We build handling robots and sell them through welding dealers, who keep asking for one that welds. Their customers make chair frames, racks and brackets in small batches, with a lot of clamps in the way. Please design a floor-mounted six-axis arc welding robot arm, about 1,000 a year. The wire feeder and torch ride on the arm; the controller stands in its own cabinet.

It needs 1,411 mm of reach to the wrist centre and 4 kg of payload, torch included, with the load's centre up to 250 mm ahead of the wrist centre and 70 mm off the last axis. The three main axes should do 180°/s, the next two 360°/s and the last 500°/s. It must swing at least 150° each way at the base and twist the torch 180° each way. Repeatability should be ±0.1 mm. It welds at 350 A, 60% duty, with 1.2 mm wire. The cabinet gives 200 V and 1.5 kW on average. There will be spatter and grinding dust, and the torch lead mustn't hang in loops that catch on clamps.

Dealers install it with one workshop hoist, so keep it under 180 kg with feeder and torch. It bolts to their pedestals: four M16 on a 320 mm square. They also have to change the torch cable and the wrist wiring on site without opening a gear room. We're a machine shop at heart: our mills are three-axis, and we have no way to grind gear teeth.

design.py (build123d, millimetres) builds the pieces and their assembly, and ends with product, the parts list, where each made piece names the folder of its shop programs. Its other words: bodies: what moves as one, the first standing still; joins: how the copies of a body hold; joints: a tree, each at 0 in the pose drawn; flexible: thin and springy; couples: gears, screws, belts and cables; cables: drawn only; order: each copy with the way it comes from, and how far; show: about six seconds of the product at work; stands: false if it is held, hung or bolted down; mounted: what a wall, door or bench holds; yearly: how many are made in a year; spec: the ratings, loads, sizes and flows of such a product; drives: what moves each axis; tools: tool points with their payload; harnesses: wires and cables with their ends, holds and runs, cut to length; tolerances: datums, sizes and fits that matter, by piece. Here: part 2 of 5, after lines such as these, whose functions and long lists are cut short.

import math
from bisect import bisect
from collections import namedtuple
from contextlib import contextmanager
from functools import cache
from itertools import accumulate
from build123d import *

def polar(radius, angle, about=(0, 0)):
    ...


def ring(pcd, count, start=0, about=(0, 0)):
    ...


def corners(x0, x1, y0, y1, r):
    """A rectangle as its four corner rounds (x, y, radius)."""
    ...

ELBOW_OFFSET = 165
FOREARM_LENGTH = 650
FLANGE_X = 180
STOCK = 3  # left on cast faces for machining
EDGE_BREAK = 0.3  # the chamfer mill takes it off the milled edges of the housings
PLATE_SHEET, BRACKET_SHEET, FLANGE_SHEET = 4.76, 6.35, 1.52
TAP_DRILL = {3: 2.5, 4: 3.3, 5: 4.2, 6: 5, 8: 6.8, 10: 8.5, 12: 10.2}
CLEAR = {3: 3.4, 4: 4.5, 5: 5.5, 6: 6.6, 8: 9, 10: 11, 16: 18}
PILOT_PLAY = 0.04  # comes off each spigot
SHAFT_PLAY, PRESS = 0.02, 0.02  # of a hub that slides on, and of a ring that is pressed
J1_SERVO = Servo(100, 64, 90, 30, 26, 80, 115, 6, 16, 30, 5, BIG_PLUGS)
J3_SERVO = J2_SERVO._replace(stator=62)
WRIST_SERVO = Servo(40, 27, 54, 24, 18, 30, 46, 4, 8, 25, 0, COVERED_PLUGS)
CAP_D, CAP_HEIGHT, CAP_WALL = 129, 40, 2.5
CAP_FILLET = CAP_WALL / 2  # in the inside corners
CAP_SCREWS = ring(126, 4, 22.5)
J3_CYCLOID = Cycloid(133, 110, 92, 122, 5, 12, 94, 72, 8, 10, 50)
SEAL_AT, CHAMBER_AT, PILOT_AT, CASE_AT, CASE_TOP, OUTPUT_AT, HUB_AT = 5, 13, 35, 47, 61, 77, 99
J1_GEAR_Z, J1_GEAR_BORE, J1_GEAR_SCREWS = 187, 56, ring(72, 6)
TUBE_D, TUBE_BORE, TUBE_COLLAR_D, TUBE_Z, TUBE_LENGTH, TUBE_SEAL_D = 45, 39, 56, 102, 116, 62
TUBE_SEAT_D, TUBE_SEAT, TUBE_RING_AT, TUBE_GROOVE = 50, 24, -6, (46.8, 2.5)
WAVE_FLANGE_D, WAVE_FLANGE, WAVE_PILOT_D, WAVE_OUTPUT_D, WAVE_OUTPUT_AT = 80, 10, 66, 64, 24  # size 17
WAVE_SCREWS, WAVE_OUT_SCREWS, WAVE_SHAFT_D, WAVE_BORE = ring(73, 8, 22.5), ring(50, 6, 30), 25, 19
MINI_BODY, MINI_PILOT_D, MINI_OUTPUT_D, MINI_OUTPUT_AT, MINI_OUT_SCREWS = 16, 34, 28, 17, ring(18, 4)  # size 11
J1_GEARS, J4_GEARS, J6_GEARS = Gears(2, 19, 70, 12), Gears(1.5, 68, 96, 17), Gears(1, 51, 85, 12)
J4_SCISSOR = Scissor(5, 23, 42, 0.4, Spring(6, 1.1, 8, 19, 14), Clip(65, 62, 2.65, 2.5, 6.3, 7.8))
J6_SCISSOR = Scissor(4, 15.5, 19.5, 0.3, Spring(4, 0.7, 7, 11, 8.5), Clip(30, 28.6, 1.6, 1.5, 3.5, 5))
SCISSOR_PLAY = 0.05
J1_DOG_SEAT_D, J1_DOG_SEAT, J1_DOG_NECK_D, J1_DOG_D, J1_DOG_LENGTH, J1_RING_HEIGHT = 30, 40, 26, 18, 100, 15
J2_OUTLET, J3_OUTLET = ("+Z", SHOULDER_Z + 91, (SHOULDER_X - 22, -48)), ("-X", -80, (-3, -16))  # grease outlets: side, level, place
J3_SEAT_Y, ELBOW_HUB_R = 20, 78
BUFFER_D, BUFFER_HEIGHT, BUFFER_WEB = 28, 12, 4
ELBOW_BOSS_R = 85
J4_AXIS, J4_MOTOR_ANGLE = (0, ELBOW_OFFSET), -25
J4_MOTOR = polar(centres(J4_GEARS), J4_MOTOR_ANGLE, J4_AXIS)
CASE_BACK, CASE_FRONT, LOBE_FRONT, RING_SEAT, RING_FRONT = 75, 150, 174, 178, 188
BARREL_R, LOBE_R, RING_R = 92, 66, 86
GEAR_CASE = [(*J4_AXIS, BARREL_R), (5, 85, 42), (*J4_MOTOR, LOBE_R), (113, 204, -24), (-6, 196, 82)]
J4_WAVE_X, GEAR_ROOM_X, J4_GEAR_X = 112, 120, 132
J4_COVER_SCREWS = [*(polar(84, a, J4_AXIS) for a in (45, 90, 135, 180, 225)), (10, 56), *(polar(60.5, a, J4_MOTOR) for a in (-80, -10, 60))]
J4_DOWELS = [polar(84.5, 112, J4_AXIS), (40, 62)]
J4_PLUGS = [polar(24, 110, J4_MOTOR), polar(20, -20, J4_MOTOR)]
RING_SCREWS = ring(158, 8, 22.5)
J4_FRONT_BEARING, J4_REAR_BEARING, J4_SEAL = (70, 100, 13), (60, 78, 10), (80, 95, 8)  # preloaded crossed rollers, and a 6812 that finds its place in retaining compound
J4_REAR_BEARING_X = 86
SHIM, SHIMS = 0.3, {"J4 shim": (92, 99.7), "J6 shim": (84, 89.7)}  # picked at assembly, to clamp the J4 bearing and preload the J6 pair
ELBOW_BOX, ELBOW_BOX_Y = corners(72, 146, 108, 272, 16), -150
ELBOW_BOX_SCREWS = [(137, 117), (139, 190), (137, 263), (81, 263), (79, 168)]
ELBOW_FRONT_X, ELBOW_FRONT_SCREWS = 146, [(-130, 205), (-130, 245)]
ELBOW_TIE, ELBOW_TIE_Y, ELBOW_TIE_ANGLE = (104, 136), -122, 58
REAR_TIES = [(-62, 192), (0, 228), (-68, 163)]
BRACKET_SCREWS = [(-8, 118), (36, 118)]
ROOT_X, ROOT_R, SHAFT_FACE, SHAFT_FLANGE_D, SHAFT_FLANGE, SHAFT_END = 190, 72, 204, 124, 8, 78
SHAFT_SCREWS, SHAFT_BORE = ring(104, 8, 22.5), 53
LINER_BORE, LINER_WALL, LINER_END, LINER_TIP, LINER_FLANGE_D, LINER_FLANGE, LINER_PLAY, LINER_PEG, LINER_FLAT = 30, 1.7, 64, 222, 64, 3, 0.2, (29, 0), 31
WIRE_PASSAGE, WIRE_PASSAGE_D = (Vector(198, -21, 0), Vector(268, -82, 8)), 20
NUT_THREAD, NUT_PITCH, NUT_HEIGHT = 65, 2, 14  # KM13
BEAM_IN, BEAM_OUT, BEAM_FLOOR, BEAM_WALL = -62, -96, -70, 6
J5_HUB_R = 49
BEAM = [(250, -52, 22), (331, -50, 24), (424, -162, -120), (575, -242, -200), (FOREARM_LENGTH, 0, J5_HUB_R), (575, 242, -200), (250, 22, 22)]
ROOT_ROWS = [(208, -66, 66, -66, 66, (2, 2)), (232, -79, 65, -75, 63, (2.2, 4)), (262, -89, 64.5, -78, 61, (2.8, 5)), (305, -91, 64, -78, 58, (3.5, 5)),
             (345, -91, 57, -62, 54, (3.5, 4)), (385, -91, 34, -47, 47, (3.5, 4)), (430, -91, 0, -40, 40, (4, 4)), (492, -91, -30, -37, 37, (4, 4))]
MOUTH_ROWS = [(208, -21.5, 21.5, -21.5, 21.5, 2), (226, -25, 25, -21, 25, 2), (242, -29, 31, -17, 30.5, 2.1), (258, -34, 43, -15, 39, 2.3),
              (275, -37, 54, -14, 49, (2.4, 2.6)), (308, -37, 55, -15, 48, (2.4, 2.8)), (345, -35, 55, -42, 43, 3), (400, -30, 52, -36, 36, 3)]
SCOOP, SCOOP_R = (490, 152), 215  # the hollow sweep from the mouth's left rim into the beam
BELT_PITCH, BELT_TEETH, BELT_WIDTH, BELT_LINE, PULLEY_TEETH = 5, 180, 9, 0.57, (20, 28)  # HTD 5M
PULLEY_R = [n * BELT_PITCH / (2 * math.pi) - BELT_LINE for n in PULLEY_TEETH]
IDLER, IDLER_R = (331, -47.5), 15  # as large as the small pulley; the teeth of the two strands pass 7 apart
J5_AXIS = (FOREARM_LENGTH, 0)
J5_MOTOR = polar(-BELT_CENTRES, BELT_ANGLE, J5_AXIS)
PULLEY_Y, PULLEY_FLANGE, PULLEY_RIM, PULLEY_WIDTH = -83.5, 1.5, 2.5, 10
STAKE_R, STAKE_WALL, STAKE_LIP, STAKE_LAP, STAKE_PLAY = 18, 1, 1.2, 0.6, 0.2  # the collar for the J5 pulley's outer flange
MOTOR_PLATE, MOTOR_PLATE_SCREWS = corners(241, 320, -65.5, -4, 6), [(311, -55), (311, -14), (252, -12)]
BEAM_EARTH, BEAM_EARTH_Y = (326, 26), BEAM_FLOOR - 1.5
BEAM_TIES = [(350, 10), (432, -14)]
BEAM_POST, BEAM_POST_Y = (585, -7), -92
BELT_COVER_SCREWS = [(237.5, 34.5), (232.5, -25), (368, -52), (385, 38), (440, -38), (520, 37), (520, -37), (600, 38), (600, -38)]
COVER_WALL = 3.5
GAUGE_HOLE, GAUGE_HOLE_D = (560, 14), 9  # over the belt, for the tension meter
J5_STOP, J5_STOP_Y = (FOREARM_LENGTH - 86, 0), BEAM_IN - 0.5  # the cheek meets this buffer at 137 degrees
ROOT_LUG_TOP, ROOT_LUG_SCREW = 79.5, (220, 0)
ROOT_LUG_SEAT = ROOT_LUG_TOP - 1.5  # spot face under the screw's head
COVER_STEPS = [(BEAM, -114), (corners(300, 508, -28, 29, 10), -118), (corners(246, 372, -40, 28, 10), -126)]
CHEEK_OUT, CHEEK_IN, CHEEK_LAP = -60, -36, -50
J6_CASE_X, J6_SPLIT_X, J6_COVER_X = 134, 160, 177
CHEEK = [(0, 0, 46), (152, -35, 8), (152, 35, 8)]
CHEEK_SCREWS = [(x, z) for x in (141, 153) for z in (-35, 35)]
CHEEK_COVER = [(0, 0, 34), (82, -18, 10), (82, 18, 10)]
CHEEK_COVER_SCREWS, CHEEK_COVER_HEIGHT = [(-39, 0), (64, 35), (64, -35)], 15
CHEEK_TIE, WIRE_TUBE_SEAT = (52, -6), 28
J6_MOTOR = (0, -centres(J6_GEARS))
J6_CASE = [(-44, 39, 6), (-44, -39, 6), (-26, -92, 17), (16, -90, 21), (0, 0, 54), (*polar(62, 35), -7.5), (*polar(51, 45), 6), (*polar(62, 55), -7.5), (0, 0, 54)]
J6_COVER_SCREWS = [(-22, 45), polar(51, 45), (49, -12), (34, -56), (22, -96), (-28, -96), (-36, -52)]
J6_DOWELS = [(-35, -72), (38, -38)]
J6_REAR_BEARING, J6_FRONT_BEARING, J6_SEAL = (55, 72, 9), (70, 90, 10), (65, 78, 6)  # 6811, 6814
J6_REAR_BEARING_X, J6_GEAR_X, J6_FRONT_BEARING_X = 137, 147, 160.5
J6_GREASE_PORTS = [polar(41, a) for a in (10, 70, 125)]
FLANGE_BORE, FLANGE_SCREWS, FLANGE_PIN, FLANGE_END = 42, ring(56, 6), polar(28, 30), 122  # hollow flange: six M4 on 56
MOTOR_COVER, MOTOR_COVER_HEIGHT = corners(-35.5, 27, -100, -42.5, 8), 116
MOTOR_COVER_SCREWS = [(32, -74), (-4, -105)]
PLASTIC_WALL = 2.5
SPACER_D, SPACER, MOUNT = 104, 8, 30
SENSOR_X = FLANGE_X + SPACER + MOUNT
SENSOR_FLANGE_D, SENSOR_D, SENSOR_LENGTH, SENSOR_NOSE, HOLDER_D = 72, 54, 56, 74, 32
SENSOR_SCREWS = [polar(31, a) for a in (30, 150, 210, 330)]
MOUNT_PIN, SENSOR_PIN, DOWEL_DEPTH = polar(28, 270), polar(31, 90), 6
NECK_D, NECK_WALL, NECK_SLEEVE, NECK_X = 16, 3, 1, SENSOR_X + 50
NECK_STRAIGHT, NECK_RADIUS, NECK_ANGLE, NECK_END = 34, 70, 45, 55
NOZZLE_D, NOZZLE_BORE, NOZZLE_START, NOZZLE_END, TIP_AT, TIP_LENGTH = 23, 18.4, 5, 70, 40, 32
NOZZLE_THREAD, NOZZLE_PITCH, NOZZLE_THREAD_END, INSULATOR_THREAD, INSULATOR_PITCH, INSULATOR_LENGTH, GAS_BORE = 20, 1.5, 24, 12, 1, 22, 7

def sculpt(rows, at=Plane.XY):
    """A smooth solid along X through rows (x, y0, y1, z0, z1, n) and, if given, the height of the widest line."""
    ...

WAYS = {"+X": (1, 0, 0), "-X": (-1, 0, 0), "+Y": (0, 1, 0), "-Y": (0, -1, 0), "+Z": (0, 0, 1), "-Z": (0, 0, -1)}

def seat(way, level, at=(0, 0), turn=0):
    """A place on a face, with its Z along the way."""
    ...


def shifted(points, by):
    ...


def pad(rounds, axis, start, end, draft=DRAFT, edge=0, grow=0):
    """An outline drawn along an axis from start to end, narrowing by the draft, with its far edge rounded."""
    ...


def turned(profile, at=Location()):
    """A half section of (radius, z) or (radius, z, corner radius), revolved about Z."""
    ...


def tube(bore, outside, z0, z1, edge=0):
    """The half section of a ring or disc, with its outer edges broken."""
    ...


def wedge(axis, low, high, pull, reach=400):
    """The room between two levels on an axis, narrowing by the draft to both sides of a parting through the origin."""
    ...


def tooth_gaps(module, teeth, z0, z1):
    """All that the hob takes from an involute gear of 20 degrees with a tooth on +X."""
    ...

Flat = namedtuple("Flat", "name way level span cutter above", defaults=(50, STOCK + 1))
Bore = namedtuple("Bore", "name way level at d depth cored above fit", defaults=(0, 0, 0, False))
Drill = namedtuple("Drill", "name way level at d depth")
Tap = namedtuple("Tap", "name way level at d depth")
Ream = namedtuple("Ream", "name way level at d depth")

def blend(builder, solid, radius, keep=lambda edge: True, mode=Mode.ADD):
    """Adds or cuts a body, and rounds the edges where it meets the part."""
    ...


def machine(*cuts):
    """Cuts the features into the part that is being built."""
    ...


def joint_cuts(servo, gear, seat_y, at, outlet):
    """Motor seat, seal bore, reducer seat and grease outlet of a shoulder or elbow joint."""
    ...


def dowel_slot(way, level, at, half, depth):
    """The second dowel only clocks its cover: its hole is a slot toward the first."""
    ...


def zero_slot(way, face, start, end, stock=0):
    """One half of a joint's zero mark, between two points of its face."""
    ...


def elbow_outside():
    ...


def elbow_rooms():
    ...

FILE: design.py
ELBOW_CUTS = [
    Flat("cover seat", "+X", CASE_FRONT, (-110, 195, 25, 290)),
    Bore("rear bearing seat", "+X", J4_REAR_BEARING_X + 11, [J4_AXIS], J4_REAR_BEARING[1] + PILOT_PLAY, 11.5, 58, fit=True),
    Bore("shaft way", "+X", J4_REAR_BEARING_X, [J4_AXIS], 72, 20, 58),
    Tap("cover screws", "+X", CASE_FRONT, J4_COVER_SCREWS, 4, 12),
    Ream("dowel", "+X", CASE_FRONT, J4_DOWELS[:1], 4, 6),
    dowel_slot("+X", CASE_FRONT, J4_DOWELS[1], (2.01, 3), 6),
    *joint_cuts(J3_SERVO, J3_CYCLOID, J3_SEAT_Y, (0, 0), J3_OUTLET),
    zero_slot("-Y", J3_SEAT_Y - CASE_AT, (-ELBOW_BOSS_R - 4, 0), (-J3_CYCLOID.flange / 2 - 4, 0)),
    Bore("screw seats", "+X", ELBOW_FRONT_X, ELBOW_FRONT_SCREWS, 13, above=3),
    Tap("fixing holes", "+X", ELBOW_FRONT_X, ELBOW_FRONT_SCREWS, 6, 7),
    Flat("box seat", "-Y", ELBOW_BOX_Y, (55, 162, 95, 286)),
    Tap("box screws", "-Y", ELBOW_BOX_Y, ELBOW_BOX_SCREWS, 4, 10),
    Bore("tie seat", "-Y", ELBOW_TIE_Y, [ELBOW_TIE], 26, above=3),
    Tap("tie screw", "-Y", ELBOW_TIE_Y, [ELBOW_TIE], 4, 8),
    Flat("bracket seat", "-X", CASE_BACK, (-38, 86, 87, 242), 19.05, 30),
    Flat("seat of the ties", "-X", CASE_BACK, (-78, -15, 147, 242), 19.05, 7),
    Bore("J4 reducer pocket", "-X", CASE_BACK, [J4_MOTOR], WAVE_FLANGE_D + 4, J4_WAVE_X - CASE_BACK - STOCK, WAVE_FLANGE_D - 2, 7),
    Bore("J4 reducer seat", "-X", J4_WAVE_X, [J4_MOTOR], WAVE_FLANGE_D + 4, cored=60, above=STOCK),
    Bore("J4 reducer pilot", "-X", J4_WAVE_X, [J4_MOTOR], WAVE_PILOT_D, 9, 60, fit=True),
    Tap("J4 reducer screws", "+X", GEAR_ROOM_X, shifted(WAVE_SCREWS, J4_MOTOR), 3, 9),
    Tap("bracket screws", "-X", CASE_BACK, BRACKET_SCREWS, 8, 14),
    Tap("tie screws", "-X", CASE_BACK, REAR_TIES, 4, 8),
]


def make_elbow_housing():
    with BuildPart() as elbow:
        add(elbow_outside())
        add(elbow_rooms(), mode=Mode.SUBTRACT)
        machine(*ELBOW_CUTS)
    return elbow.part


J4_BEARING_X = RING_SEAT - J4_FRONT_BEARING[2]


@cache
def j4_cover_outside():
    with BuildPart() as cover:
        add(pad(GEAR_CASE, "X", CASE_FRONT - 2, LOBE_FRONT, 3, edge=14))
        blend(cover, pad([(*J4_AXIS, BARREL_R - 2)], "X", CASE_FRONT, RING_SEAT + 2, 3, edge=2), 3)
        add(pad([(*J4_PLUGS[0], 18), (*J4_PLUGS[1], 13)], "X", LOBE_FRONT - 5, RING_SEAT + 2, 10, edge=2))
        add(pad([(*J4_AXIS, 43)], "X", RING_SEAT + 2, CASE_FRONT - 2, 3), mode=Mode.SUBTRACT)
    return cover.part


def j4_cover_room():
    return pad([(*J4_MOTOR, 52)], "X", CASE_FRONT - 2, LOBE_FRONT - 10, 5, edge=8)


J4_COVER_CUTS = [
    Flat("joint face", "-X", CASE_FRONT, (-110, 195, 25, 290), above=2),
    Drill("cover screws", "-X", CASE_FRONT, J4_COVER_SCREWS, CLEAR[4], 14),
    Ream("dowels", "-X", CASE_FRONT, J4_DOWELS, 4, 7),
    Flat("ring seat", "+X", RING_SEAT, (-100, 170, 65, 265), above=2),
    Bore("bearing seat", "+X", RING_SEAT, [J4_AXIS], J4_FRONT_BEARING[1], J4_FRONT_BEARING[2] + SHIM, 82, fit=True),
    Bore("hub way", "+X", J4_BEARING_X, [J4_AXIS], 92, J4_BEARING_X - CASE_FRONT + 0.5, 82),
    Bore("screw pockets", "+X", CASE_FRONT + 10, J4_COVER_SCREWS[:5], 17, above=18),
    Bore("screw scallops", "+X", CASE_FRONT + 10, J4_COVER_SCREWS[5:], 13, above=18),
    Tap("ring screws", "+X", RING_SEAT, shifted(RING_SCREWS, J4_AXIS), 4, 10),
    Tap("grease ports", "+X", RING_SEAT, J4_PLUGS, 10, 18),
]


def make_j4_gear_cover():
    with BuildPart() as cover:
        add(j4_cover_outside())
        add(j4_cover_room(), mode=Mode.SUBTRACT)
        machine(*J4_COVER_CUTS)
    return cover.part


@cache
def forearm_outside():
    scoop = turned([(0, -100), (SCOOP_R + 3, -100), (SCOOP_R - 0.4, 0, 300), (SCOOP_R + 3, 100), (0, 100)], seat("+Z", 0, SCOOP, 90))
    collar = turned([(0, ROOT_X - 5), (ROOT_R, ROOT_X - 5), (ROOT_R, 213, 8), (56, 240), (0, 240)], seat("+X", 0, turn=180))
    with BuildPart() as forearm:
        add(sculpt([(*row, 0) for row in ROOT_ROWS]))
        blend(forearm, scoop, 4, lambda p: p.X < ROOT_ROWS[-1][0] - 1, Mode.SUBTRACT)
        add(pad(BEAM, "Y", BEAM_OUT - STOCK, BEAM_IN + 1, 0, edge=8) & wedge("Y", 2 * BEAM_OUT, BEAM_IN + 0.3, "Z"))
        blend(forearm, collar & wedge("X", ROOT_X - 4, FOREARM_LENGTH, "Z"), 7)
        add(pad([(212, 0, 19), (230, 0, 15)], "Z", 50, ROOT_LUG_TOP, 5, edge=4))
    return forearm.part


@cache
def forearm_mouth():
    with BuildPart() as mouth:
        add(sculpt(MOUTH_ROWS))
        add(turned([(0, ROOT_X - 32), (59, ROOT_X - 30), (59, SHAFT_FACE - STOCK), (19, SHAFT_FACE - STOCK), (19, 216), (0, 216)], seat("+X", 0)))
    return mouth.part


@cache
def forearm_belt_room():
    with BuildPart() as room:
        add(pad(BEAM, "Y", BEAM_OUT - 10, BEAM_FLOOR - 2, 0, edge=3, grow=-BEAM_WALL))
        add([pad([(*p, 6)], "Y", BEAM_OUT - STOCK, BEAM_IN, 0) for p in BELT_COVER_SCREWS], mode=Mode.SUBTRACT)
        add([pad([(*at, r)], "Y", y - 2, BEAM_IN, 0) for at, r, y in ((BEAM_POST, 10, BEAM_POST_Y), (IDLER, 8, PULLEY_Y))], mode=Mode.SUBTRACT)
        add(pad(corners(J5_MOTOR[0] - 23, J5_MOTOR[0] + 40, J5_MOTOR[1] - 22, J5_MOTOR[1] + 22, 5), "Y", BEAM_FLOOR - 8, 29, 0, edge=3))
        start, end = WIRE_PASSAGE
        add(Solid.make_cylinder(WIRE_PASSAGE_D / 2, (end - start).length, Plane(start, z_dir=end - start)))
    return room.part


FOREARM_CUTS = [
    Flat("cover seat", "-Y", BEAM_OUT, (215, 715, -90, 62)),
    Bore("reducer seat", "-Y", BEAM_FLOOR, [J5_AXIS], WAVE_FLANGE_D + 3, above=5),
    Bore("reducer pilot", "-Y", BEAM_FLOOR, [J5_AXIS], WAVE_PILOT_D, 9, fit=True),
    Tap("reducer screws", "-Y", BEAM_FLOOR, shifted(WAVE_SCREWS, J5_AXIS), 3, 9),
    Flat("motor plate seat", "-Y", BEAM_FLOOR, (240, 322, -66.5, -2), 12.7, 5),
    Tap("motor plate screws", "-Y", BEAM_FLOOR, MOTOR_PLATE_SCREWS, 4, 9),
    Bore("mouth of the wire passage", "-Y", BEAM_IN - 3, [(254, 7)], 26, above=8),
    Bore("tie seats", "-Y", BEAM_FLOOR - 1, BEAM_TIES, 24, above=2),
    Tap("tie screws", "-Y", BEAM_FLOOR - 1, BEAM_TIES, 4, 10.5),
    Bore("earth seat", "-Y", BEAM_EARTH_Y, [BEAM_EARTH], 16, above=2),
    Tap("earth screw", "-Y", BEAM_EARTH_Y, [BEAM_EARTH], 4, 9),
    Bore("post", "-Y", BEAM_POST_Y, [BEAM_POST], 26, above=3),
    Bore("idler post", "-Y", PULLEY_Y, [IDLER], 20, above=3),
    Tap("idler stud", "-Y", PULLEY_Y, [IDLER], 6, 14),
    Tap("post screw", "-Y", BEAM_POST_Y, [BEAM_POST], 4, 8),
    Tap("cover screws", "-Y", BEAM_OUT, BELT_COVER_SCREWS, 4, 10),
    Bore("root face", "-X", ROOT_X, [(0, 0)], 2 * ROOT_R + 8, cored=100, above=5),
    Bore("shaft pilot", "-X", ROOT_X, [(0, 0)], SHAFT_FLANGE_D, SHAFT_FACE - ROOT_X, 38, fit=True),
    Bore("cable way", "-X", SHAFT_FACE, [(0, 0)], 46, 14, 38),
    Drill("peg hole", "-X", SHAFT_FACE, [LINER_PEG], TAP_DRILL[6], 4),
    Tap("shaft screws", "-X", SHAFT_FACE, SHAFT_SCREWS, 6, 14),
    zero_slot("-X", ROOT_X, (SHAFT_FLANGE_D / 2 - 3, 0), (ROOT_R + 3, 0)),
    zero_slot("+Y", BEAM_IN - 1, (FOREARM_LENGTH, J5_HUB_R - 7), (FOREARM_LENGTH, J5_HUB_R + 3), 1),
    Bore("buffer seat", "+Y", J5_STOP_Y, [J5_STOP], BUFFER_D + 4, above=2),
    Tap("buffer screw", "+Y", J5_STOP_Y, [J5_STOP], 6, 12),
    Bore("screw seat", "+Z", ROOT_LUG_SEAT, [ROOT_LUG_SCREW], 13, above=3),
    Tap("fixing hole", "+Z", ROOT_LUG_SEAT, [ROOT_LUG_SCREW], 6, 12),
]


def forearm_rooms():
    return [forearm_mouth(), forearm_belt_room()]


def make_forearm():
    with BuildPart() as forearm:
        add(forearm_outside())
        add(forearm_mouth(), mode=Mode.SUBTRACT)
        add(forearm_belt_room(), mode=Mode.SUBTRACT)
        machine(*FOREARM_CUTS)
    return forearm.part


J5_OUTPUT_Y = BEAM_FLOOR + WAVE_OUTPUT_AT


def cheek_outside():
    return pad(CHEEK, "Y", CHEEK_OUT - 2, CHEEK_IN + 2, edge=5)


CHEEK_CUTS = [
    Flat("outer face", "-Y", CHEEK_OUT, (-60, 175, -60, 60), above=2),
    Bore("output pilot", "-Y", CHEEK_OUT, [(0, 0)], WAVE_OUTPUT_D, J5_OUTPUT_Y - CHEEK_OUT, fit=True),
    Bore("wire tube seat", "-Y", J5_OUTPUT_Y, [(0, 0)], WIRE_TUBE_SEAT + 1, 2.2),
    Drill("output screws", "-Y", J5_OUTPUT_Y, WAVE_OUT_SCREWS, CLEAR[4], 10),
    Drill("case screws", "-Y", CHEEK_OUT, CHEEK_SCREWS, CLEAR[5], 12),
    Bore("counterbores", "-Y", CHEEK_OUT, CHEEK_SCREWS, 10, 4, CLEAR[5]),
    zero_slot("-Y", CHEEK_OUT, (0, J5_HUB_R - 9), (0, J5_HUB_R)),
    Flat("inner face", "+Y", CHEEK_IN, (-60, 175, -60, 60), above=2),
    Flat("rebate", "+Y", CHEEK_LAP, (J6_CASE_X, 170, -60, 60), 19.05, CHEEK_IN - CHEEK_LAP),
    Bore("wire way", "+Y", CHEEK_IN, [(0, 0)], 24, 9, fit=True),
    Bore("counterbores", "+Y", CHEEK_IN, WAVE_OUT_SCREWS, 8, 4, CLEAR[4]),
    Tap("cover and tie screws", "+Y", CHEEK_IN, [*CHEEK_COVER_SCREWS, CHEEK_TIE], 4, 9),
]


def make_wrist_cheek():
    with BuildPart() as cheek:
        add(cheek_outside())
        machine(*CHEEK_CUTS)
    return cheek.part


def j6_case_outside():
    return pad(J6_CASE, "X", J6_SPLIT_X + 2, J6_CASE_X - 2, 1, edge=3, grow=1.5) - pad([(0, 0, 30)], "X", J6_CASE_X - 2, J6_SPLIT_X + 2, 3)


J6_MOTOR_SCREWS = ring(WRIST_SERVO.pcd, 2, 45, J6_MOTOR)
J6_ROOM_X = J6_REAR_BEARING_X + J6_REAR_BEARING[2]
J6_CASE_CUTS = [
    Flat("joint face", "+X", J6_SPLIT_X, (-68, 68, -120, 68), above=2),
    Bore("gear room", "+X", J6_SPLIT_X, [(0, 0)], 88.4, J6_SPLIT_X - J6_ROOM_X, 54),
    Bore("pinion room", "+X", J6_SPLIT_X, [J6_MOTOR], 56, J6_SPLIT_X - J6_ROOM_X),
    Bore("bearing seat", "+X", J6_ROOM_X, [(0, 0)], J6_REAR_BEARING[1] - PRESS, J6_REAR_BEARING[2], 54, fit=True),
    Bore("flange way", "+X", J6_REAR_BEARING_X, [(0, 0)], 66, 4, 54),
    Bore("reducer pilot", "+X", J6_ROOM_X, [J6_MOTOR], MINI_PILOT_D, 13, fit=True),
    Tap("cover screws", "+X", J6_SPLIT_X, J6_COVER_SCREWS, 4, 10),
    Ream("dowels", "+X", J6_SPLIT_X, J6_DOWELS, 4, 6),
    Flat("motor face", "-X", J6_CASE_X, (-68, 68, -120, 68), above=2),
    Tap("motor screws", "-X", J6_CASE_X, J6_MOTOR_SCREWS, 4, 13.5),
    Tap("motor cover screws", "-X", J6_CASE_X, MOTOR_COVER_SCREWS, 4, 8),
    Tap("grease ports", "-X", J6_CASE_X, J6_GREASE_PORTS, 4, J6_ROOM_X - J6_CASE_X + 1),
    Flat("cheek seat", "-Y", CHEEK_LAP, (120, 175, -80, 70), above=8),
    Tap("cheek screws", "-Y", CHEEK_LAP, CHEEK_SCREWS, 5, 12),
]


def make_j6_gear_case():
    with BuildPart() as case:
        add(j6_case_outside())
        machine(*J6_CASE_CUTS)
    return case.part


def j6_cover_outside():
    return pad(J6_CASE, "X", J6_SPLIT_X - 2, J6_COVER_X + 2, 2, edge=5, grow=1.5) - pad([(0, 0, 36)], "X", J6_COVER_X + 2, J6_SPLIT_X - 2, 3)


J6_SHIM_X = J6_FRONT_BEARING_X + J6_FRONT_BEARING[2]
J6_COVER_CUTS = [
    Flat("joint face", "-X", J6_SPLIT_X, (-68, 68, -120, 68), above=2),
    Bore("bearing seat", "-X", J6_SPLIT_X, [(0, 0)], J6_FRONT_BEARING[1], J6_SHIM_X + SHIM - J6_SPLIT_X, 66, fit=True),
    Bore("room for the pinion's hub", "-X", J6_SPLIT_X, [J6_MOTOR], 41, 3.5),
    Drill("cover screws", "-X", J6_SPLIT_X, J6_COVER_SCREWS, CLEAR[4], 13),
    Ream("dowel", "-X", J6_SPLIT_X, J6_DOWELS[1:], 4, 7),
    dowel_slot("-X", J6_SPLIT_X, J6_DOWELS[0], (3, 2.01), 7),
    Flat("front face", "+X", J6_COVER_X, (-68, 68, -120, 68), above=2),
    Bore("seal bore", "+X", J6_COVER_X, [(0, 0)], J6_SEAL[1], J6_SEAL[2] + 1, 66, fit=True),
    zero_slot("+X", J6_COVER_X, (0, 45), (0, 58)),
    Bore("counterbores", "+X", J6_COVER_X, J6_COVER_SCREWS, 8, 5, CLEAR[4]),
]


def make_j6_gear_cover():
    with BuildPart() as cover:
        add(j6_cover_outside())
        machine(*J6_COVER_CUTS)
    return cover.part


# ================================================================ gears, shafts and rings
def lathe_piece(profile, cuts=(), less=()):
    with BuildPart() as piece:
        add(turned(profile, Rot(0, 0, 187)))
        for room in less:
            add(room, mode=Mode.SUBTRACT)
        machine(*cuts)
    return piece.part


Groove = namedtuple("Groove", "outside root z width")


def groove_rooms(*grooves):
    return [turned(tube(g.root, g.outside + 1, g.z - g.width / 2, g.z + g.width / 2)) for g in grooves]


def journals(profile, radii):
    """The lengths (radius, from, to) of a half section that have one of these radii."""
    return [(max(a[0], b[0]), a[1], b[1]) for a, b in zip(profile, profile[1:]) if a[0] in radii and b[0] in radii and a[1] < b[1]]


def keyway(width, reach, z0, z1):
    return Solid.make_box(reach, width, z1 - z0, Plane((0, -width / 2, z0)))


def tip_r(gears, teeth):
    return gears.module * (teeth + 2) / 2


def sunk_holes(points, screw, level, depth, d):
    return [Drill("screw holes", "+Z", level, points, CLEAR[screw], level + 1), Bore("counterbores", "+Z", level, points, d, depth, CLEAR[screw])]


def spring_pockets(scissor, way, face):
    """Half of each spring's pocket. The pinion's halves bear on one end of the springs, the scissor gear's on the other."""
    spring, side = scissor.spring, sum(WAYS[way])
    half, depth = spring.outer / 2 + 0.75, spring.outer / 2 + 0.1
    ends = [Vector(scissor.spring_r - half, -side * spring.fitted / 2), Vector(scissor.spring_r + half, side * (spring.fitted / 2 + scissor.travel))]
    pockets = [[p.rotate(Axis.Z, a) for p in ends] for a in SPRING_ANGLES]
    return [Flat("spring pocket", way, face - side * depth, (*sorted((a.X, b.X)), *sorted((a.Y, b.Y))), 1.984, depth) for a, b in pockets]


def split_pinion(gears, scissor, bore, pilot, holes):
    """The pinion, with a recess for the reducer's output and a hub, and the scissor gear that turns on this hub."""
    split, tip, hub = gears.width - scissor.width, tip_r(gears, gears.pinion), (scissor.clip.shaft - SCISSOR_PLAY) / 2
    pinion = [(bore / 2, 4), (pilot / 2, 4), (pilot / 2, 0.5), (pilot / 2 + 0.5, 0), (tip, 0), (tip, split), (hub, split), (hub, scissor.top - 0.5), (hub - 0.5, scissor.top), (bore / 2, scissor.top)]
    leaf = [(scissor.clip.shaft / 2, split + 0.4), (scissor.clip.shaft / 2 + 0.4, split), *tube(scissor.clip.shaft, 2 * tip, split, gears.width)[1:]]
    return (Gear(gears.module, gears.pinion, 0, split, pinion, [*holes, *spring_pockets(scissor, "+Z", split)]),
            Gear(gears.module, gears.pinion, split, gears.width, leaf, spring_pockets(scissor, "-Z", split)))


def clip_groove(gears, clip):
    return Groove(clip.shaft, clip.groove, gears.width + SCISSOR_PLAY + clip.groove_width / 2, clip.groove_width)


SPRING_ANGLES, J4_SCREW_SEAT, J6_SCREW_SEAT = (0, 90, 180, 270), 10, 9
# The gears are hobbed in 42CrMo4 of about 30 HRC, whose flanks bear the peak torque and the scissor springs; they are not case-hardened and ground
Gear = namedtuple("Gear", "module teeth z0 z1 profile cuts keyway", defaults=((), None))
J1_WHEEL = Gear(J1_GEARS.module, J1_GEARS.wheel, 0, J1_GEARS.width,
                [(J1_GEAR_BORE / 2, 0.5), (J1_GEAR_BORE / 2 + 0.5, 0), *tube(J1_GEAR_BORE, 2 * tip_r(J1_GEARS, J1_GEARS.wheel), 0, J1_GEARS.width)[1:]],
                sunk_holes(J1_GEAR_SCREWS, 4, J1_GEARS.width, 5, 8))

J1_PINION = Gear(J1_GEARS.module, J1_GEARS.pinion, 14, 28,
                 [(J1_SERVO.shaft / 2, 5.5), (J1_SERVO.shaft / 2 + 0.5, 5), (15, 5), (15, 14), *tube(J1_SERVO.shaft, 2 * tip_r(J1_GEARS, J1_GEARS.pinion), 14, 28)[1:]],
                 [Tap("set screw", "+X", 15, [(0, 9.5)], 4, 6)], (J1_SERVO.key, 10.3, 5, 28))
J4_HUB = J4_BEARING_X - J4_GEAR_X  # the lock nut clamps hub and bearing to the shaft's shoulder, so that the key's play never opens
J4_WHEEL = Gear(J4_GEARS.module, J4_GEARS.wheel, 0, J4_GEARS.width,
                [*tube(J4_FRONT_BEARING[0], 2 * tip_r(J4_GEARS, J4_GEARS.wheel), 0, J4_GEARS.width)[:3], (41, J4_GEARS.width), (41, J4_HUB - 1), (40, J4_HUB), (35.5, J4_HUB), (35, J4_HUB - 0.5)], (), (6, 37.8, 0, J4_HUB))
J4_PINION, J4_SCISSOR_GEAR = split_pinion(J4_GEARS, J4_SCISSOR, 36, WAVE_OUTPUT_D, sunk_holes(WAVE_OUT_SCREWS, 4, J4_SCISSOR.top, J4_SCISSOR.top - J4_SCREW_SEAT, 8))
J4_CLIP_GROOVE, J6_CLIP_GROOVE = clip_groove(J4_GEARS, J4_SCISSOR.clip), clip_groove(J6_GEARS, J6_SCISSOR.clip)
J6_WHEEL_R = (J6_REAR_BEARING[0] - 0.05) / 2  # shrunk on at 180 C, so that its key has no play
J6_WHEEL = Gear(J6_GEARS.module, J6_GEARS.wheel, 1, 13,
                [(J6_WHEEL_R, 0), (30.5, 0), (30.5, 1), *tube(J6_REAR_BEARING[0] + 1, 2 * tip_r(J6_GEARS, J6_GEARS.wheel), 1, 13)[1:], (J6_WHEEL_R, 12.5)], (), (4, 29.3, 0, 13))
J6_PINION, J6_SCISSOR_GEAR = split_pinion(J6_GEARS, J6_SCISSOR, 9, MINI_OUTPUT_D, sunk_holes(MINI_OUT_SCREWS, 3, J6_SCISSOR.top, J6_SCISSOR.top - J6_SCREW_SEAT, 6.5))


def gear_piece(gear, *grooves):
    return lathe_piece(gear.profile, gear.cuts, [tooth_gaps(*gear[:4]), *groove_rooms(*grooves), *([keyway(*gear.keyway)] if gear.keyway else [])])


def make_j1_centre_gear():
    return gear_piece(J1_WHEEL)


def make_j1_pinion():
    return gear_piece(J1_PINION)


def make_j4_gear():
    return gear_piece(J4_WHEEL)


def make_j4_pinion():
    return gear_piece(J4_PINION, J4_CLIP_GROOVE)


def make_j4_scissor_gear():
    return gear_piece(J4_SCISSOR_GEAR)


def make_j6_gear():
    return gear_piece(J6_WHEEL)


def make_j6_pinion():
    return gear_piece(J6_PINION, J6_CLIP_GROOVE)


def make_j6_scissor_gear():
    return gear_piece(J6_SCISSOR_GEAR)


def spring_piece(spring):
    return lathe_piece(tube(spring.outer - 2 * spring.wire, spring.outer, 0, spring.fitted))


def make_j4_scissor_spring():
    return spring_piece(J4_SCISSOR.spring)


def make_j6_scissor_spring():
    return spring_piece(J6_SCISSOR.spring)


PULLEY_TOP = PULLEY_FLANGE + PULLEY_WIDTH
PULLEY_MIDDLE = PULLEY_FLANGE + PULLEY_WIDTH / 2
GROOVE_D, GROOVE_SUNK = 3.175, 0.55  # the HTD 5M groove as the arc of one cutter
Pulley = namedtuple("Pulley", "teeth r profile cuts")


def belt_pulley(k, bore, collar=()):
    r = PULLEY_R[k]
    profile = [(bore / 2, 0.5), (bore / 2 + 0.5, 0), (r + PULLEY_RIM, 0), (r + PULLEY_RIM, PULLEY_FLANGE), (r, PULLEY_FLANGE), (r, PULLEY_TOP), *collar, (bore / 2, PULLEY_TOP)]
    return Pulley(PULLEY_TEETH[k], r, profile, [Tap("set screw", "+X", r, [(0, PULLEY_MIDDLE)], 3, r + 1 - bore / 2)])


def stake_collar(lap):
    """The collar that centres the outer flange, with its lip rolled so far over it; the lip keeps its volume."""
    inner, neck = STAKE_R - STAKE_WALL, PULLEY_TOP + FLANGE_SHEET
    top = neck + STAKE_LIP * (STAKE_R ** 2 - inner ** 2) / ((STAKE_R + lap) ** 2 - inner ** 2)
    return [(STAKE_R, PULLEY_TOP), *([(STAKE_R, neck), (STAKE_R + lap, neck)] if lap else []), (STAKE_R + lap, top), (inner, top), (inner, neck), (inner - FLANGE_SHEET, PULLEY_TOP)]


# The belt is guided on both edges at both ends: by the idler's flange at the motor, and by a staked outer flange at J5
MOTOR_PULLEY = belt_pulley(0, WRIST_SERVO.shaft)
J5_PULLEY_BLANK, J5_PULLEY = (belt_pulley(1, WAVE_SHAFT_D, stake_collar(lap)) for lap in (0, STAKE_LAP))
J5_FLANGE_BORE, J5_FLANGE_D = 2 * STAKE_R + STAKE_PLAY, 2 * (J5_PULLEY.r + PULLEY_RIM)


def pulley_piece(pulley):
    grooves = [pad([(*a, GROOVE_D / 2), (*b, GROOVE_D / 2)], "Z", PULLEY_FLANGE, PULLEY_TOP, 0) for a, b in zip(ring(2 * (pulley.r - GROOVE_SUNK), pulley.teeth), ring(2 * pulley.r + 4, pulley.teeth))]
    return lathe_piece(pulley.profile, pulley.cuts, [grooves])


def make_motor_pulley():
    return pulley_piece(MOTOR_PULLEY)


def make_j5_pulley():
    return pulley_piece(J5_PULLEY)


def make_j5_pulley_flange():
    return washer(J5_FLANGE_BORE, J5_FLANGE_D, FLANGE_SHEET)


# The tube is the inner wall of the J1 grease room: pressed into the base over an O-ring, with the lip seal's track on top
TUBE_SEAT_R = TUBE_SEAT_D / 2 + PRESS
CABLE_TUBE = [(TUBE_BORE / 2, 1 - TUBE_SEAT), (TUBE_BORE / 2 + 1, -1 - TUBE_SEAT), (TUBE_BORE / 2 + 3, -2 - TUBE_SEAT), (TUBE_SEAT_D / 2 - 1, -2 - TUBE_SEAT), (TUBE_SEAT_R, 1 - TUBE_SEAT), (TUBE_SEAT_R, 0),
              *tube(TUBE_D, TUBE_COLLAR_D, 0, 3)[1:], (TUBE_D / 2, TUBE_LENGTH - 2), (TUBE_D / 2 - 0.7, TUBE_LENGTH), (TUBE_BORE / 2 + 1, TUBE_LENGTH), (TUBE_BORE / 2, TUBE_LENGTH - 2)]
CABLE_TUBE_GROUND = (TUBE_SEAT_R, TUBE_D / 2)
CABLE_TUBE_GROOVE = Groove(TUBE_SEAT_D, TUBE_GROOVE[0], TUBE_RING_AT, TUBE_GROOVE[1])


def make_cable_tube():
    return lathe_piece(CABLE_TUBE, less=groove_rooms(CABLE_TUBE_GROOVE))


DOG_SEAT_R, DOG_HEAD_AT = J1_DOG_SEAT_D / 2 + PRESS, J1_DOG_LENGTH - 3
STOP_DOG = [(0, 0), (DOG_SEAT_R - 1, 0), (DOG_SEAT_R, 3), (DOG_SEAT_R, J1_DOG_SEAT - 1), (J1_DOG_NECK_D / 2, J1_DOG_SEAT + 3), (J1_DOG_D / 2 + 1.5, DOG_HEAD_AT - J1_RING_HEIGHT),
            (J1_DOG_D / 2 + 1.5, J1_DOG_LENGTH - 1), (J1_DOG_D / 2 + 0.5, J1_DOG_LENGTH), (0, J1_DOG_LENGTH)]
DOG_GROOVE = Groove(J1_DOG_D + 3, J1_DOG_D, DOG_HEAD_AT - J1_RING_HEIGHT / 2, J1_RING_HEIGHT)


def make_j1_stop_dog():
    return lathe_piece(STOP_DOG, less=groove_rooms(DOG_GROOVE))


NUT_X = J4_GEAR_X - NUT_HEIGHT
J4_REAR_R, J6_REAR_R, J6_FRONT_R = ((size[0] + PRESS) / 2 for size in (J4_REAR_BEARING, J6_REAR_BEARING, J6_FRONT_BEARING))
J4_FRONT_R = (J4_FRONT_BEARING[0] - SHAFT_PLAY) / 2  # 70 g6: the preloaded RB7013 slides on, and the lock nut clamps it through the gear's hub
J4_GEAR_SEAT_R = (J4_FRONT_BEARING[0] - PILOT_PLAY) / 2
J4_SHOULDER_X = J4_REAR_BEARING_X + J4_REAR_BEARING[2]
J4_SHAFT = [(SHAFT_BORE / 2, SHAFT_END + 3), (SHAFT_BORE / 2 + 0.5, SHAFT_END + 1), (SHAFT_BORE / 2 + 1.5, SHAFT_END), (29, SHAFT_END), (J4_REAR_R, SHAFT_END + 2),
            (J4_REAR_R, J4_SHOULDER_X), (31.2, J4_SHOULDER_X), (31.2, NUT_X - 4), (NUT_THREAD / 2, NUT_X - 2.5),
            (NUT_THREAD / 2, J4_GEAR_X + 6), (34.5, J4_GEAR_X + 6), (J4_GEAR_SEAT_R, J4_GEAR_X + 7), (J4_GEAR_SEAT_R, J4_BEARING_X), (J4_FRONT_R, J4_BEARING_X + 2), (J4_FRONT_R, RING_SEAT),
            (39.5, RING_SEAT), (J4_SEAL[0] / 2, RING_SEAT + 1), (J4_SEAL[0] / 2, SHAFT_FACE - SHAFT_FLANGE),
            *tube(LINER_FLANGE_D, SHAFT_FLANGE_D - PILOT_PLAY, SHAFT_FACE - SHAFT_FLANGE, SHAFT_FACE, 0.5)[1:], (LINER_FLANGE_D / 2, SHAFT_FACE - LINER_FLANGE), (SHAFT_BORE / 2, SHAFT_FACE - LINER_FLANGE)]
J4_SHAFT_GROUND = (J4_REAR_R, J4_GEAR_SEAT_R, J4_FRONT_R, J4_SEAL[0] / 2, (SHAFT_FLANGE_D - PILOT_PLAY) / 2)
J4_KEY_X, J4_KEY, J6_KEY_X, J6_KEY = 150, (6, 20, 3.5), 152, (4, 10, 2.5)  # DIN 6885 A: width, length, depth in the shaft


def key_seat(x, key, r):
    width, length, depth = key
    return Flat("key seat", "+X", r - depth, (-width / 2, width / 2, x - length / 2, x + length / 2), 3.175 if width < 5 else 4.763, depth)


J4_SHAFT_CUTS = [Drill("forearm screws", "+Z", SHAFT_FACE, SHAFT_SCREWS, CLEAR[6], SHAFT_FLANGE + 1), key_seat(J4_KEY_X, J4_KEY, J4_FRONT_BEARING[0] / 2)]


def make_j4_shaft():
    return lathe_piece(J4_SHAFT, J4_SHAFT_CUTS)


SEAL_RING = [(J4_SEAL[1] / 2, RING_SEAT + 0.5), (J4_SEAL[1] / 2 + 0.5, RING_SEAT), (RING_R - EDGE_BREAK, RING_SEAT), (RING_R, RING_SEAT + EDGE_BREAK),
             (RING_R, RING_FRONT - 1.5), (RING_R - 1.5, RING_FRONT), (42 + EDGE_BREAK, RING_FRONT), (42, RING_FRONT - EDGE_BREAK), (42, RING_SEAT + 8.5), (J4_SEAL[1] / 2, RING_SEAT + 8.5)]
SEAL_RING_CUTS = [Drill("ring screws", "-Z", RING_SEAT, RING_SCREWS, CLEAR[4], 11), zero_slot("+Z", RING_FRONT, (SHAFT_FLANGE_D / 2 + 2, 0), (RING_R + 3, 0)),
                  Bore("notches for the cover's screws", "+Z", RING_FRONT, shifted(J4_COVER_SCREWS[:5], (0, -ELBOW_OFFSET)), 10, 10.5)]


def make_j4_seal_ring():
    return lathe_piece(SEAL_RING, SEAL_RING_CUTS)


ADAPTER, WAVE_SPIGOT_D, J4_SET_SCREW_AT, J6_SET_SCREW_AT = 14, 54, -16.5, -10.2
MOTOR_ADAPTER = [(WRIST_SERVO.spigot / 2, 2.5), (WAVE_SPIGOT_D / 2, 2.5), *tube(WAVE_SPIGOT_D, WAVE_FLANGE_D, 0, ADAPTER, 0.5)[:-1], (WRIST_SERVO.spigot / 2 + 0.5, ADAPTER), (WRIST_SERVO.spigot / 2, ADAPTER - 0.5)]
SMALL_MOTOR_SCREWS = ring(WRIST_SERVO.pcd, 2, 45)
MOTOR_ADAPTER_CUTS = [Drill("reducer screws", "+Z", ADAPTER, WAVE_SCREWS, CLEAR[3], ADAPTER + 1), Tap("motor screws", "+Z", ADAPTER, SMALL_MOTOR_SCREWS, 4, 7),
                      Drill("way for the set screw", "-Y", -WAVE_FLANGE_D / 2, [(0, -J4_SET_SCREW_AT - WAVE_FLANGE)], CLEAR[4], 27)]


def make_j4_motor_adapter():
    return lathe_piece(MOTOR_ADAPTER, MOTOR_ADAPTER_CUTS)


# The seal's track is a step below the front journal, so that the bearing passes it untouched
J6_TRACK_R, J6_COLLAR_X = J6_SEAL[0] / 2, J6_GEAR_X + J6_GEARS.width
TOOL_FLANGE = [(FLANGE_BORE / 2, FLANGE_END + 2), (FLANGE_BORE / 2 + 2, FLANGE_END), (27, FLANGE_END), (J6_REAR_R, FLANGE_END + 1), (J6_REAR_R, J6_COLLAR_X), (37, J6_COLLAR_X),
               (37, J6_FRONT_BEARING_X), (J6_FRONT_R, J6_FRONT_BEARING_X), (J6_FRONT_R, J6_SHIM_X - 1.5), (34.5, J6_SHIM_X - 0.5), (J6_TRACK_R, J6_SHIM_X - 0.5),
               (J6_TRACK_R, FLANGE_X - 2.5), (J6_TRACK_R - 0.9, FLANGE_X), (FLANGE_BORE / 2 + 0.5, FLANGE_X), (FLANGE_BORE / 2, FLANGE_X - 0.5)]
TOOL_FLANGE_GROUND = (J6_REAR_R, J6_FRONT_R, J6_TRACK_R)
TOOL_FLANGE_CUTS = [Tap("tool screws", "+Z", FLANGE_X, FLANGE_SCREWS, 4, 10), Ream("pin hole", "+Z", FLANGE_X, [FLANGE_PIN], 4, DOWEL_DEPTH), key_seat(J6_KEY_X, J6_KEY, J6_REAR_BEARING[0] / 2)]


def make_tool_flange():
    return lathe_piece(TOOL_FLANGE, TOOL_FLANGE_CUTS)


# ================================================================ torch
SPIGOT_R, CABLE_WAY_R = FLANGE_BORE / 2 - 0.02, 18.8
INSULATING_SPACER = [(CABLE_WAY_R, -4), (SPIGOT_R - 0.5, -4), (SPIGOT_R, -3.5), *tube(2 * SPIGOT_R, SPACER_D, 0, SPACER, 0.5), (SPIGOT_R, SPACER + 3.5), (SPIGOT_R - 0.5, SPACER + 4), (CABLE_WAY_R, SPACER + 4)]
SPACER_CUTS = [Drill("screw holes", "-Z", 0, FLANGE_SCREWS, CLEAR[4], SPACER + 1), Ream("pin holes", "-Z", 0, [FLANGE_PIN, MOUNT_PIN], 4, SPACER + 1)]


def make_insulating_spacer():
    return lathe_piece(INSULATING_SPACER, SPACER_CUTS)


MOUNT_WEB = 8
SENSOR_MOUNT = [(FLANGE_BORE / 2, 0.5), (FLANGE_BORE / 2 + 0.5, 0), (SPACER_D / 2, 0), (SPACER_D / 2, 9), (47, 14), (47, MOUNT - 6), (45, MOUNT - 2), (41, MOUNT),
                (FLANGE_BORE / 2 + 0.5, MOUNT), (FLANGE_BORE / 2, MOUNT - 0.5)]
SENSOR_MOUNT_CUTS = [Drill("sleeve holes", "+Z", MOUNT, FLANGE_SCREWS, 6, MOUNT + 1), Bore("counterbores", "+Z", MOUNT, FLANGE_SCREWS, 10, MOUNT - MOUNT_WEB, 6), Tap("sensor screws", "+Z", MOUNT, SENSOR_SCREWS, 4, 10),
                     Ream("sensor's pin", "+Z", MOUNT, [SENSOR_PIN], 4, DOWEL_DEPTH), Ream("spacer's pin", "-Z", 0, [MOUNT_PIN], 4, DOWEL_DEPTH)]


def make_sensor_mount():
    return lathe_piece(SENSOR_MOUNT, SENSOR_MOUNT_CUTS)


NECK_TIP = Pos(NECK_RADIUS, 0, NECK_STRAIGHT) * Rot(0, NECK_ANGLE, 0) * Pos(-NECK_RADIUS, 0, NECK_END)
NECK_THREAD, NECK_THREAD_DEPTH = 12, 16
NECK_RELIEF_D, NECK_RELIEF = 12.2, 3.5  # takes the run-out of the diffuser's thread, so that its collar seats on the neck


def neck_tube(start, outside, bore):
    with BuildPart() as bent_tube:
        with BuildLine(Plane.XZ):
            bent = polar(-NECK_RADIUS, -NECK_ANGLE, (NECK_RADIUS, NECK_STRAIGHT))
            Line((0, start), (0, NECK_STRAIGHT))
            TangentArc((0, NECK_STRAIGHT), bent, tangent=(0, 1))
            Line(bent, polar(NECK_END, 90 - NECK_ANGLE, bent))
        with BuildSketch(Plane.XY.offset(start)):
            Circle(outside / 2)
            Circle(bore / 2, mode=Mode.SUBTRACT)
        sweep()
    return bent_tube.part


def make_torch_neck():
    with BuildPart() as neck:
        add(neck_tube(0, NECK_D, NECK_D - 2 * NECK_WALL))
        with Locations(NECK_TIP):
            Cylinder(NECK_THREAD / 2, 2 * NECK_THREAD_DEPTH, mode=Mode.SUBTRACT)
            Cylinder(NECK_RELIEF_D / 2, 2 * NECK_RELIEF, mode=Mode.SUBTRACT)
    return neck.part


# The shank is silver-soldered to the neck in a jig, with its key in the plane of the bend
SHANK_D, SHANK_TAIL, SHANK_SOCKET, NECK_KEY, NECK_KEY_AT = 20, 19, SENSOR_X + SENSOR_NOSE - NECK_X, J6_KEY, -7
SHANK_R, SOCKET_R = (SHANK_D - SHAFT_PLAY) / 2, NECK_D / 2 + 0.05
NECK_SHANK = [(4, -SHANK_TAIL), (SHANK_R - 0.8, -SHANK_TAIL), (SHANK_R, 1.5 - SHANK_TAIL), (SHANK_R, SHANK_SOCKET), (SOCKET_R, SHANK_SOCKET), (SOCKET_R, 0), (4, 0)]
SHANK_GROOVE, SHANK_CUTS = Groove(SHANK_D, 17.6, 4 - SHANK_TAIL, 2), [key_seat(NECK_KEY_AT, NECK_KEY, SHANK_D / 2)]


def make_neck_shank():
    return lathe_piece(NECK_SHANK, SHANK_CUTS, groove_rooms(SHANK_GROOVE))


# The torch cable is coaxial. Its gas tube is pushed over the pin's grooved nipple, its copper lies on the land behind that,
# and one sleeve is crimped over both; the gas flows through the pin round the liner
PIN_D, PIN_LENGTH, PIN_COLLAR, LAND_D, LAND_AT, NIPPLE_D, NIPPLE_AT, PIN_TAIL, CRIMP_BORE, CRIMP_D, CRIMP_LENGTH = 16, 24, 3, 14, 7, 7.4, 23, 39, 19, 22, 30
PIN_R, PIN_BORE = (PIN_D - SHAFT_PLAY) / 2, 5.2
CABLE_PIN = [(PIN_BORE / 2, -PIN_LENGTH), (PIN_R - 1, -PIN_LENGTH), (PIN_R, 1.5 - PIN_LENGTH), (PIN_R, 0), *tube(CRIMP_BORE, CRIMP_D, 0, PIN_COLLAR)[1:], (CRIMP_BORE / 2, LAND_AT), (LAND_D / 2, LAND_AT),
             (LAND_D / 2, NIPPLE_AT), (NIPPLE_D / 2, NIPPLE_AT), (NIPPLE_D / 2, PIN_TAIL - 3), (NIPPLE_D / 2 - 0.6, PIN_TAIL), (PIN_BORE / 2, PIN_TAIL)]
PIN_GROOVE, NIPPLE_GROOVES = Groove(PIN_D, 13.6, 4 - PIN_LENGTH, 2), [Groove(NIPPLE_D, NIPPLE_D - 0.6, NIPPLE_AT + z, 2) for z in (5, 10)]


def make_torch_cable_pin():
    return lathe_piece(CABLE_PIN, less=groove_rooms(PIN_GROOVE, *NIPPLE_GROOVES))


# The diffuser's collar takes the current from the neck's end; the insulator screws against it, and the nozzle onto the insulator
DIFFUSER_STUB, COLLAR, INSULATOR_THREAD_END, DIFFUSER_R, DIFFUSER_FLATS = 12, 3, 17, 5.3, 9
DIFFUSER = [(TAP_DRILL[6] / 2, -DIFFUSER_STUB), (NECK_THREAD / 2 - 1.2, -DIFFUSER_STUB), (NECK_THREAD / 2, 1.2 - DIFFUSER_STUB), (NECK_THREAD / 2, 0), *tube(INSULATOR_THREAD, NECK_D, 0, COLLAR)[1:],
            (INSULATOR_THREAD / 2, INSULATOR_THREAD_END - 0.7), (DIFFUSER_R, INSULATOR_THREAD_END), (DIFFUSER_R, TIP_AT - 0.5), (DIFFUSER_R - 0.5, TIP_AT), (TAP_DRILL[6] / 2, TIP_AT)]
GAS_WAY = Drill("gas way", "-Z", -DIFFUSER_STUB, [(0, 0)], GAS_BORE, 40.5)
TIP_THREAD = Tap("contact tip", "+Z", TIP_AT, [(0, 0)], 6, 10)
DIFFUSER_CUTS = [*(Drill("gas holes", way, 6, [(0, 27)], 2, 13) for way in ("+X", "+Y")),
                 *(Flat("spanner flat", "+Z", TIP_AT - 7, (x, x + 8, -12, 12), 6.35, 7) for x in (-DIFFUSER_FLATS / 2 - 8, DIFFUSER_FLATS / 2))]


def make_gas_diffuser():
    return lathe_piece(DIFFUSER, [GAS_WAY, TIP_THREAD, *DIFFUSER_CUTS])


NOZZLE = [(NOZZLE_BORE / 2, NOZZLE_START + 3.8), (NOZZLE_THREAD / 2 + 0.05, NOZZLE_START + 3), (NOZZLE_THREAD / 2 + 0.05, NOZZLE_START),
          (NOZZLE_D / 2, NOZZLE_START), (NOZZLE_D / 2, 48), (9, NOZZLE_END), (7.5, NOZZLE_END), (7.5, NOZZLE_END - 3), (NOZZLE_BORE / 2, 52)]


def make_gas_nozzle():
    return lathe_piece(NOZZLE, less=[turned(tube(0, NOZZLE_THREAD, NOZZLE_START, NOZZLE_THREAD_END))])


# ================================================================ moulded pieces
def shell_piece(outside, room):
    with BuildPart() as piece:
        add(outside)
        add(room, mode=Mode.SUBTRACT)
    return piece.part


def lugged(solid, axis, level, sign, screws, middle):
    """A cover with a lug and a hole for each screw."""
    with BuildPart() as cover:
        add(solid)
        for u, v in screws:
            inward = polar(7, math.degrees(math.atan2(middle[1] - v, middle[0] - u)), (u, v))
            add(pad([(u, v, 4.8), (*inward, 6.5)], axis, level, level + 3 * sign))
            add(pad([(u, v, CLEAR[4] / 2)], axis, level, level + 3 * sign, 0), mode=Mode.SUBTRACT)
    return cover.part


def motor_cap_shapes():
    rounds = corners(-CAP_D / 2, CAP_D / 2, -CAP_D / 2, CAP_D / 2, 52)
    with BuildPart() as outside:
        add(pad(rounds, "Z", 0, CAP_HEIGHT, 2, edge=8))
        blend(outside, [pad([(*p, 7.4)], "Z", 0, CAP_HEIGHT + 1, -2) for p in CAP_SCREWS], CAP_FILLET + CAP_WALL, lambda p: p.Z > 1, Mode.SUBTRACT)
        add(pad(rounds, "Z", 0, 3, 2))
        add([pad([(*p, CLEAR[4] / 2)], "Z", 0, 3, 0) for p in CAP_SCREWS], mode=Mode.SUBTRACT)
    with BuildPart() as room:
        add(pad(rounds, "Z", 0, CAP_HEIGHT - CAP_WALL, 2, edge=8 - CAP_WALL, grow=-CAP_WALL))
        blend(room, [pad([(*p, 7.4 + CAP_WALL)], "Z", 0, CAP_HEIGHT, -2) for p in CAP_SCREWS], CAP_FILLET, lambda p: p.Z > 1, Mode.SUBTRACT)
    return outside.part, room.part


def make_motor_cap():
    return shell_piece(*motor_cap_shapes())


def cheek_cover_shapes():
    top = CHEEK_IN + CHEEK_COVER_HEIGHT
    outside = lugged(pad(CHEEK_COVER, "Y", CHEEK_IN, top, 4, edge=7), "Y", CHEEK_IN, 1, CHEEK_COVER_SCREWS, (60, 0))
    notch = pad(corners(80, 100, -19, -9, 2), "Y", CHEEK_IN, CHEEK_IN + 9, 4)
    return outside, pad(CHEEK_COVER, "Y", CHEEK_IN, top - PLASTIC_WALL, 4, edge=4.5, grow=-PLASTIC_WALL) + notch


def make_cheek_cover():
    return shell_piece(*cheek_cover_shapes())


def motor_cover_shapes():
    top = J6_CASE_X - MOTOR_COVER_HEIGHT
    outside = lugged(pad(MOTOR_COVER, "X", J6_CASE_X, top, 1, edge=4.5), "X", J6_CASE_X, -1, MOTOR_COVER_SCREWS, (-6, J6_MOTOR[1]))
    notch = pad(corners(-33, -24, -50, -36, 2), "X", J6_CASE_X, J6_CASE_X - 22, 3)
    return outside, pad(MOTOR_COVER, "X", J6_CASE_X, top + PLASTIC_WALL, 1, edge=2, grow=-PLASTIC_WALL) + notch


def make_j6_motor_cover():
    return shell_piece(*motor_cover_shapes())


def belt_cover_shapes():
    with BuildPart() as outside:
        for (rounds, y), edge in zip(COVER_STEPS, (11, 3, 5)):
            add(pad(rounds, "Y", BEAM_OUT, y, 2, edge=edge))
        add([pad([(*p, 6.3)], "Y", BEAM_OUT - 4, BEAM_OUT - 32, -2) for p in BELT_COVER_SCREWS], mode=Mode.SUBTRACT)
        add([pad([(*p, CLEAR[4] / 2)], "Y", BEAM_OUT, BEAM_OUT - 4, -2) for p in BELT_COVER_SCREWS], mode=Mode.SUBTRACT)
        add(pad([(*GAUGE_HOLE, GAUGE_HOLE_D / 2)], "Y", COVER_STEPS[0][1] + COVER_WALL, COVER_STEPS[0][1], -2), mode=Mode.SUBTRACT)
    with BuildPart() as room:
        for (rounds, y), edge in zip(COVER_STEPS, (7.5, 1.5, 1.5)):
            add(pad(rounds, "Y", BEAM_OUT, y + COVER_WALL, 2, edge=edge, grow=-COVER_WALL))
        add([pad([(*p, 6 + COVER_WALL)], "Y", BEAM_OUT, BEAM_OUT - 32, -2) for p in BELT_COVER_SCREWS], mode=Mode.SUBTRACT)
    return outside.part, room.part


def make_belt_cover():
    return shell_piece(*belt_cover_shapes())


# Round pieces: the outside from the rim up, then the inside from the rim up
BUFFER = ([(BUFFER_D / 2, 0), (BUFFER_D / 2 - 1, BUFFER_HEIGHT, 3), (5.9, BUFFER_HEIGHT), (5.7, BUFFER_WEB), (3.9, BUFFER_WEB)], [(4, 0), (3.9, BUFFER_WEB)])
STOP_RING = ([(13, 0), (12.7, J1_RING_HEIGHT), (J1_DOG_D / 2 - 0.5, J1_RING_HEIGHT)], [(J1_DOG_D / 2 - 0.3, 0), (J1_DOG_D / 2 - 0.5, J1_RING_HEIGHT)])
BOOT_WIDEST = 13
SENSOR_BOOT = ([(37.5, 0), (41.7, 7, 14), (42, BOOT_WIDEST), (41.3, 33, 25), (34, SENSOR_LENGTH + 2, 6), (HOLDER_D / 2 + 0.5, SENSOR_LENGTH + 2)],
               [(SENSOR_FLANGE_D / 2 - 0.8, 0), (34.9, 32.5, 22), (31, SENSOR_LENGTH - 1, 3), (HOLDER_D / 2 + 0.6, SENSOR_LENGTH - 1), (HOLDER_D / 2 + 0.5, SENSOR_LENGTH + 2)])
CABLE_BOOT = ([(30.5, 0), (30.2, 15, 8), (19.6, 38, 20), (18.5, 72), (16, 72)], [(J6_REAR_BEARING[0] / 2 - 1.4, 0), (25.9, 14.5, 5), (17, 37.5, 22), (16, 72)])
# Keeps the J6 wires off the hollow input shaft of J5
WIRE_TUBE = ([(WIRE_TUBE_SEAT / 2, 0), (WIRE_TUBE_SEAT / 2, 2), (9.2, 2, 1), (8.5, 53, 0.5), (7, 53, 0.9), (6.9, 51.5)], [(9, 0), (7.6, 1.6, 2), (6.9, 51.5)])


def revolved_shapes(sides):
    return [turned([(0, 0), *side, (0, side[-1][1])]) for side in sides]


def make_stop_buffer():
    return shell_piece(*revolved_shapes(BUFFER))


def make_j1_stop_ring():
    return shell_piece(*revolved_shapes(STOP_RING))


def make_sensor_boot():
    return shell_piece(*revolved_shapes(SENSOR_BOOT))


def make_j5_wire_tube():
    return shell_piece(*revolved_shapes(WIRE_TUBE))
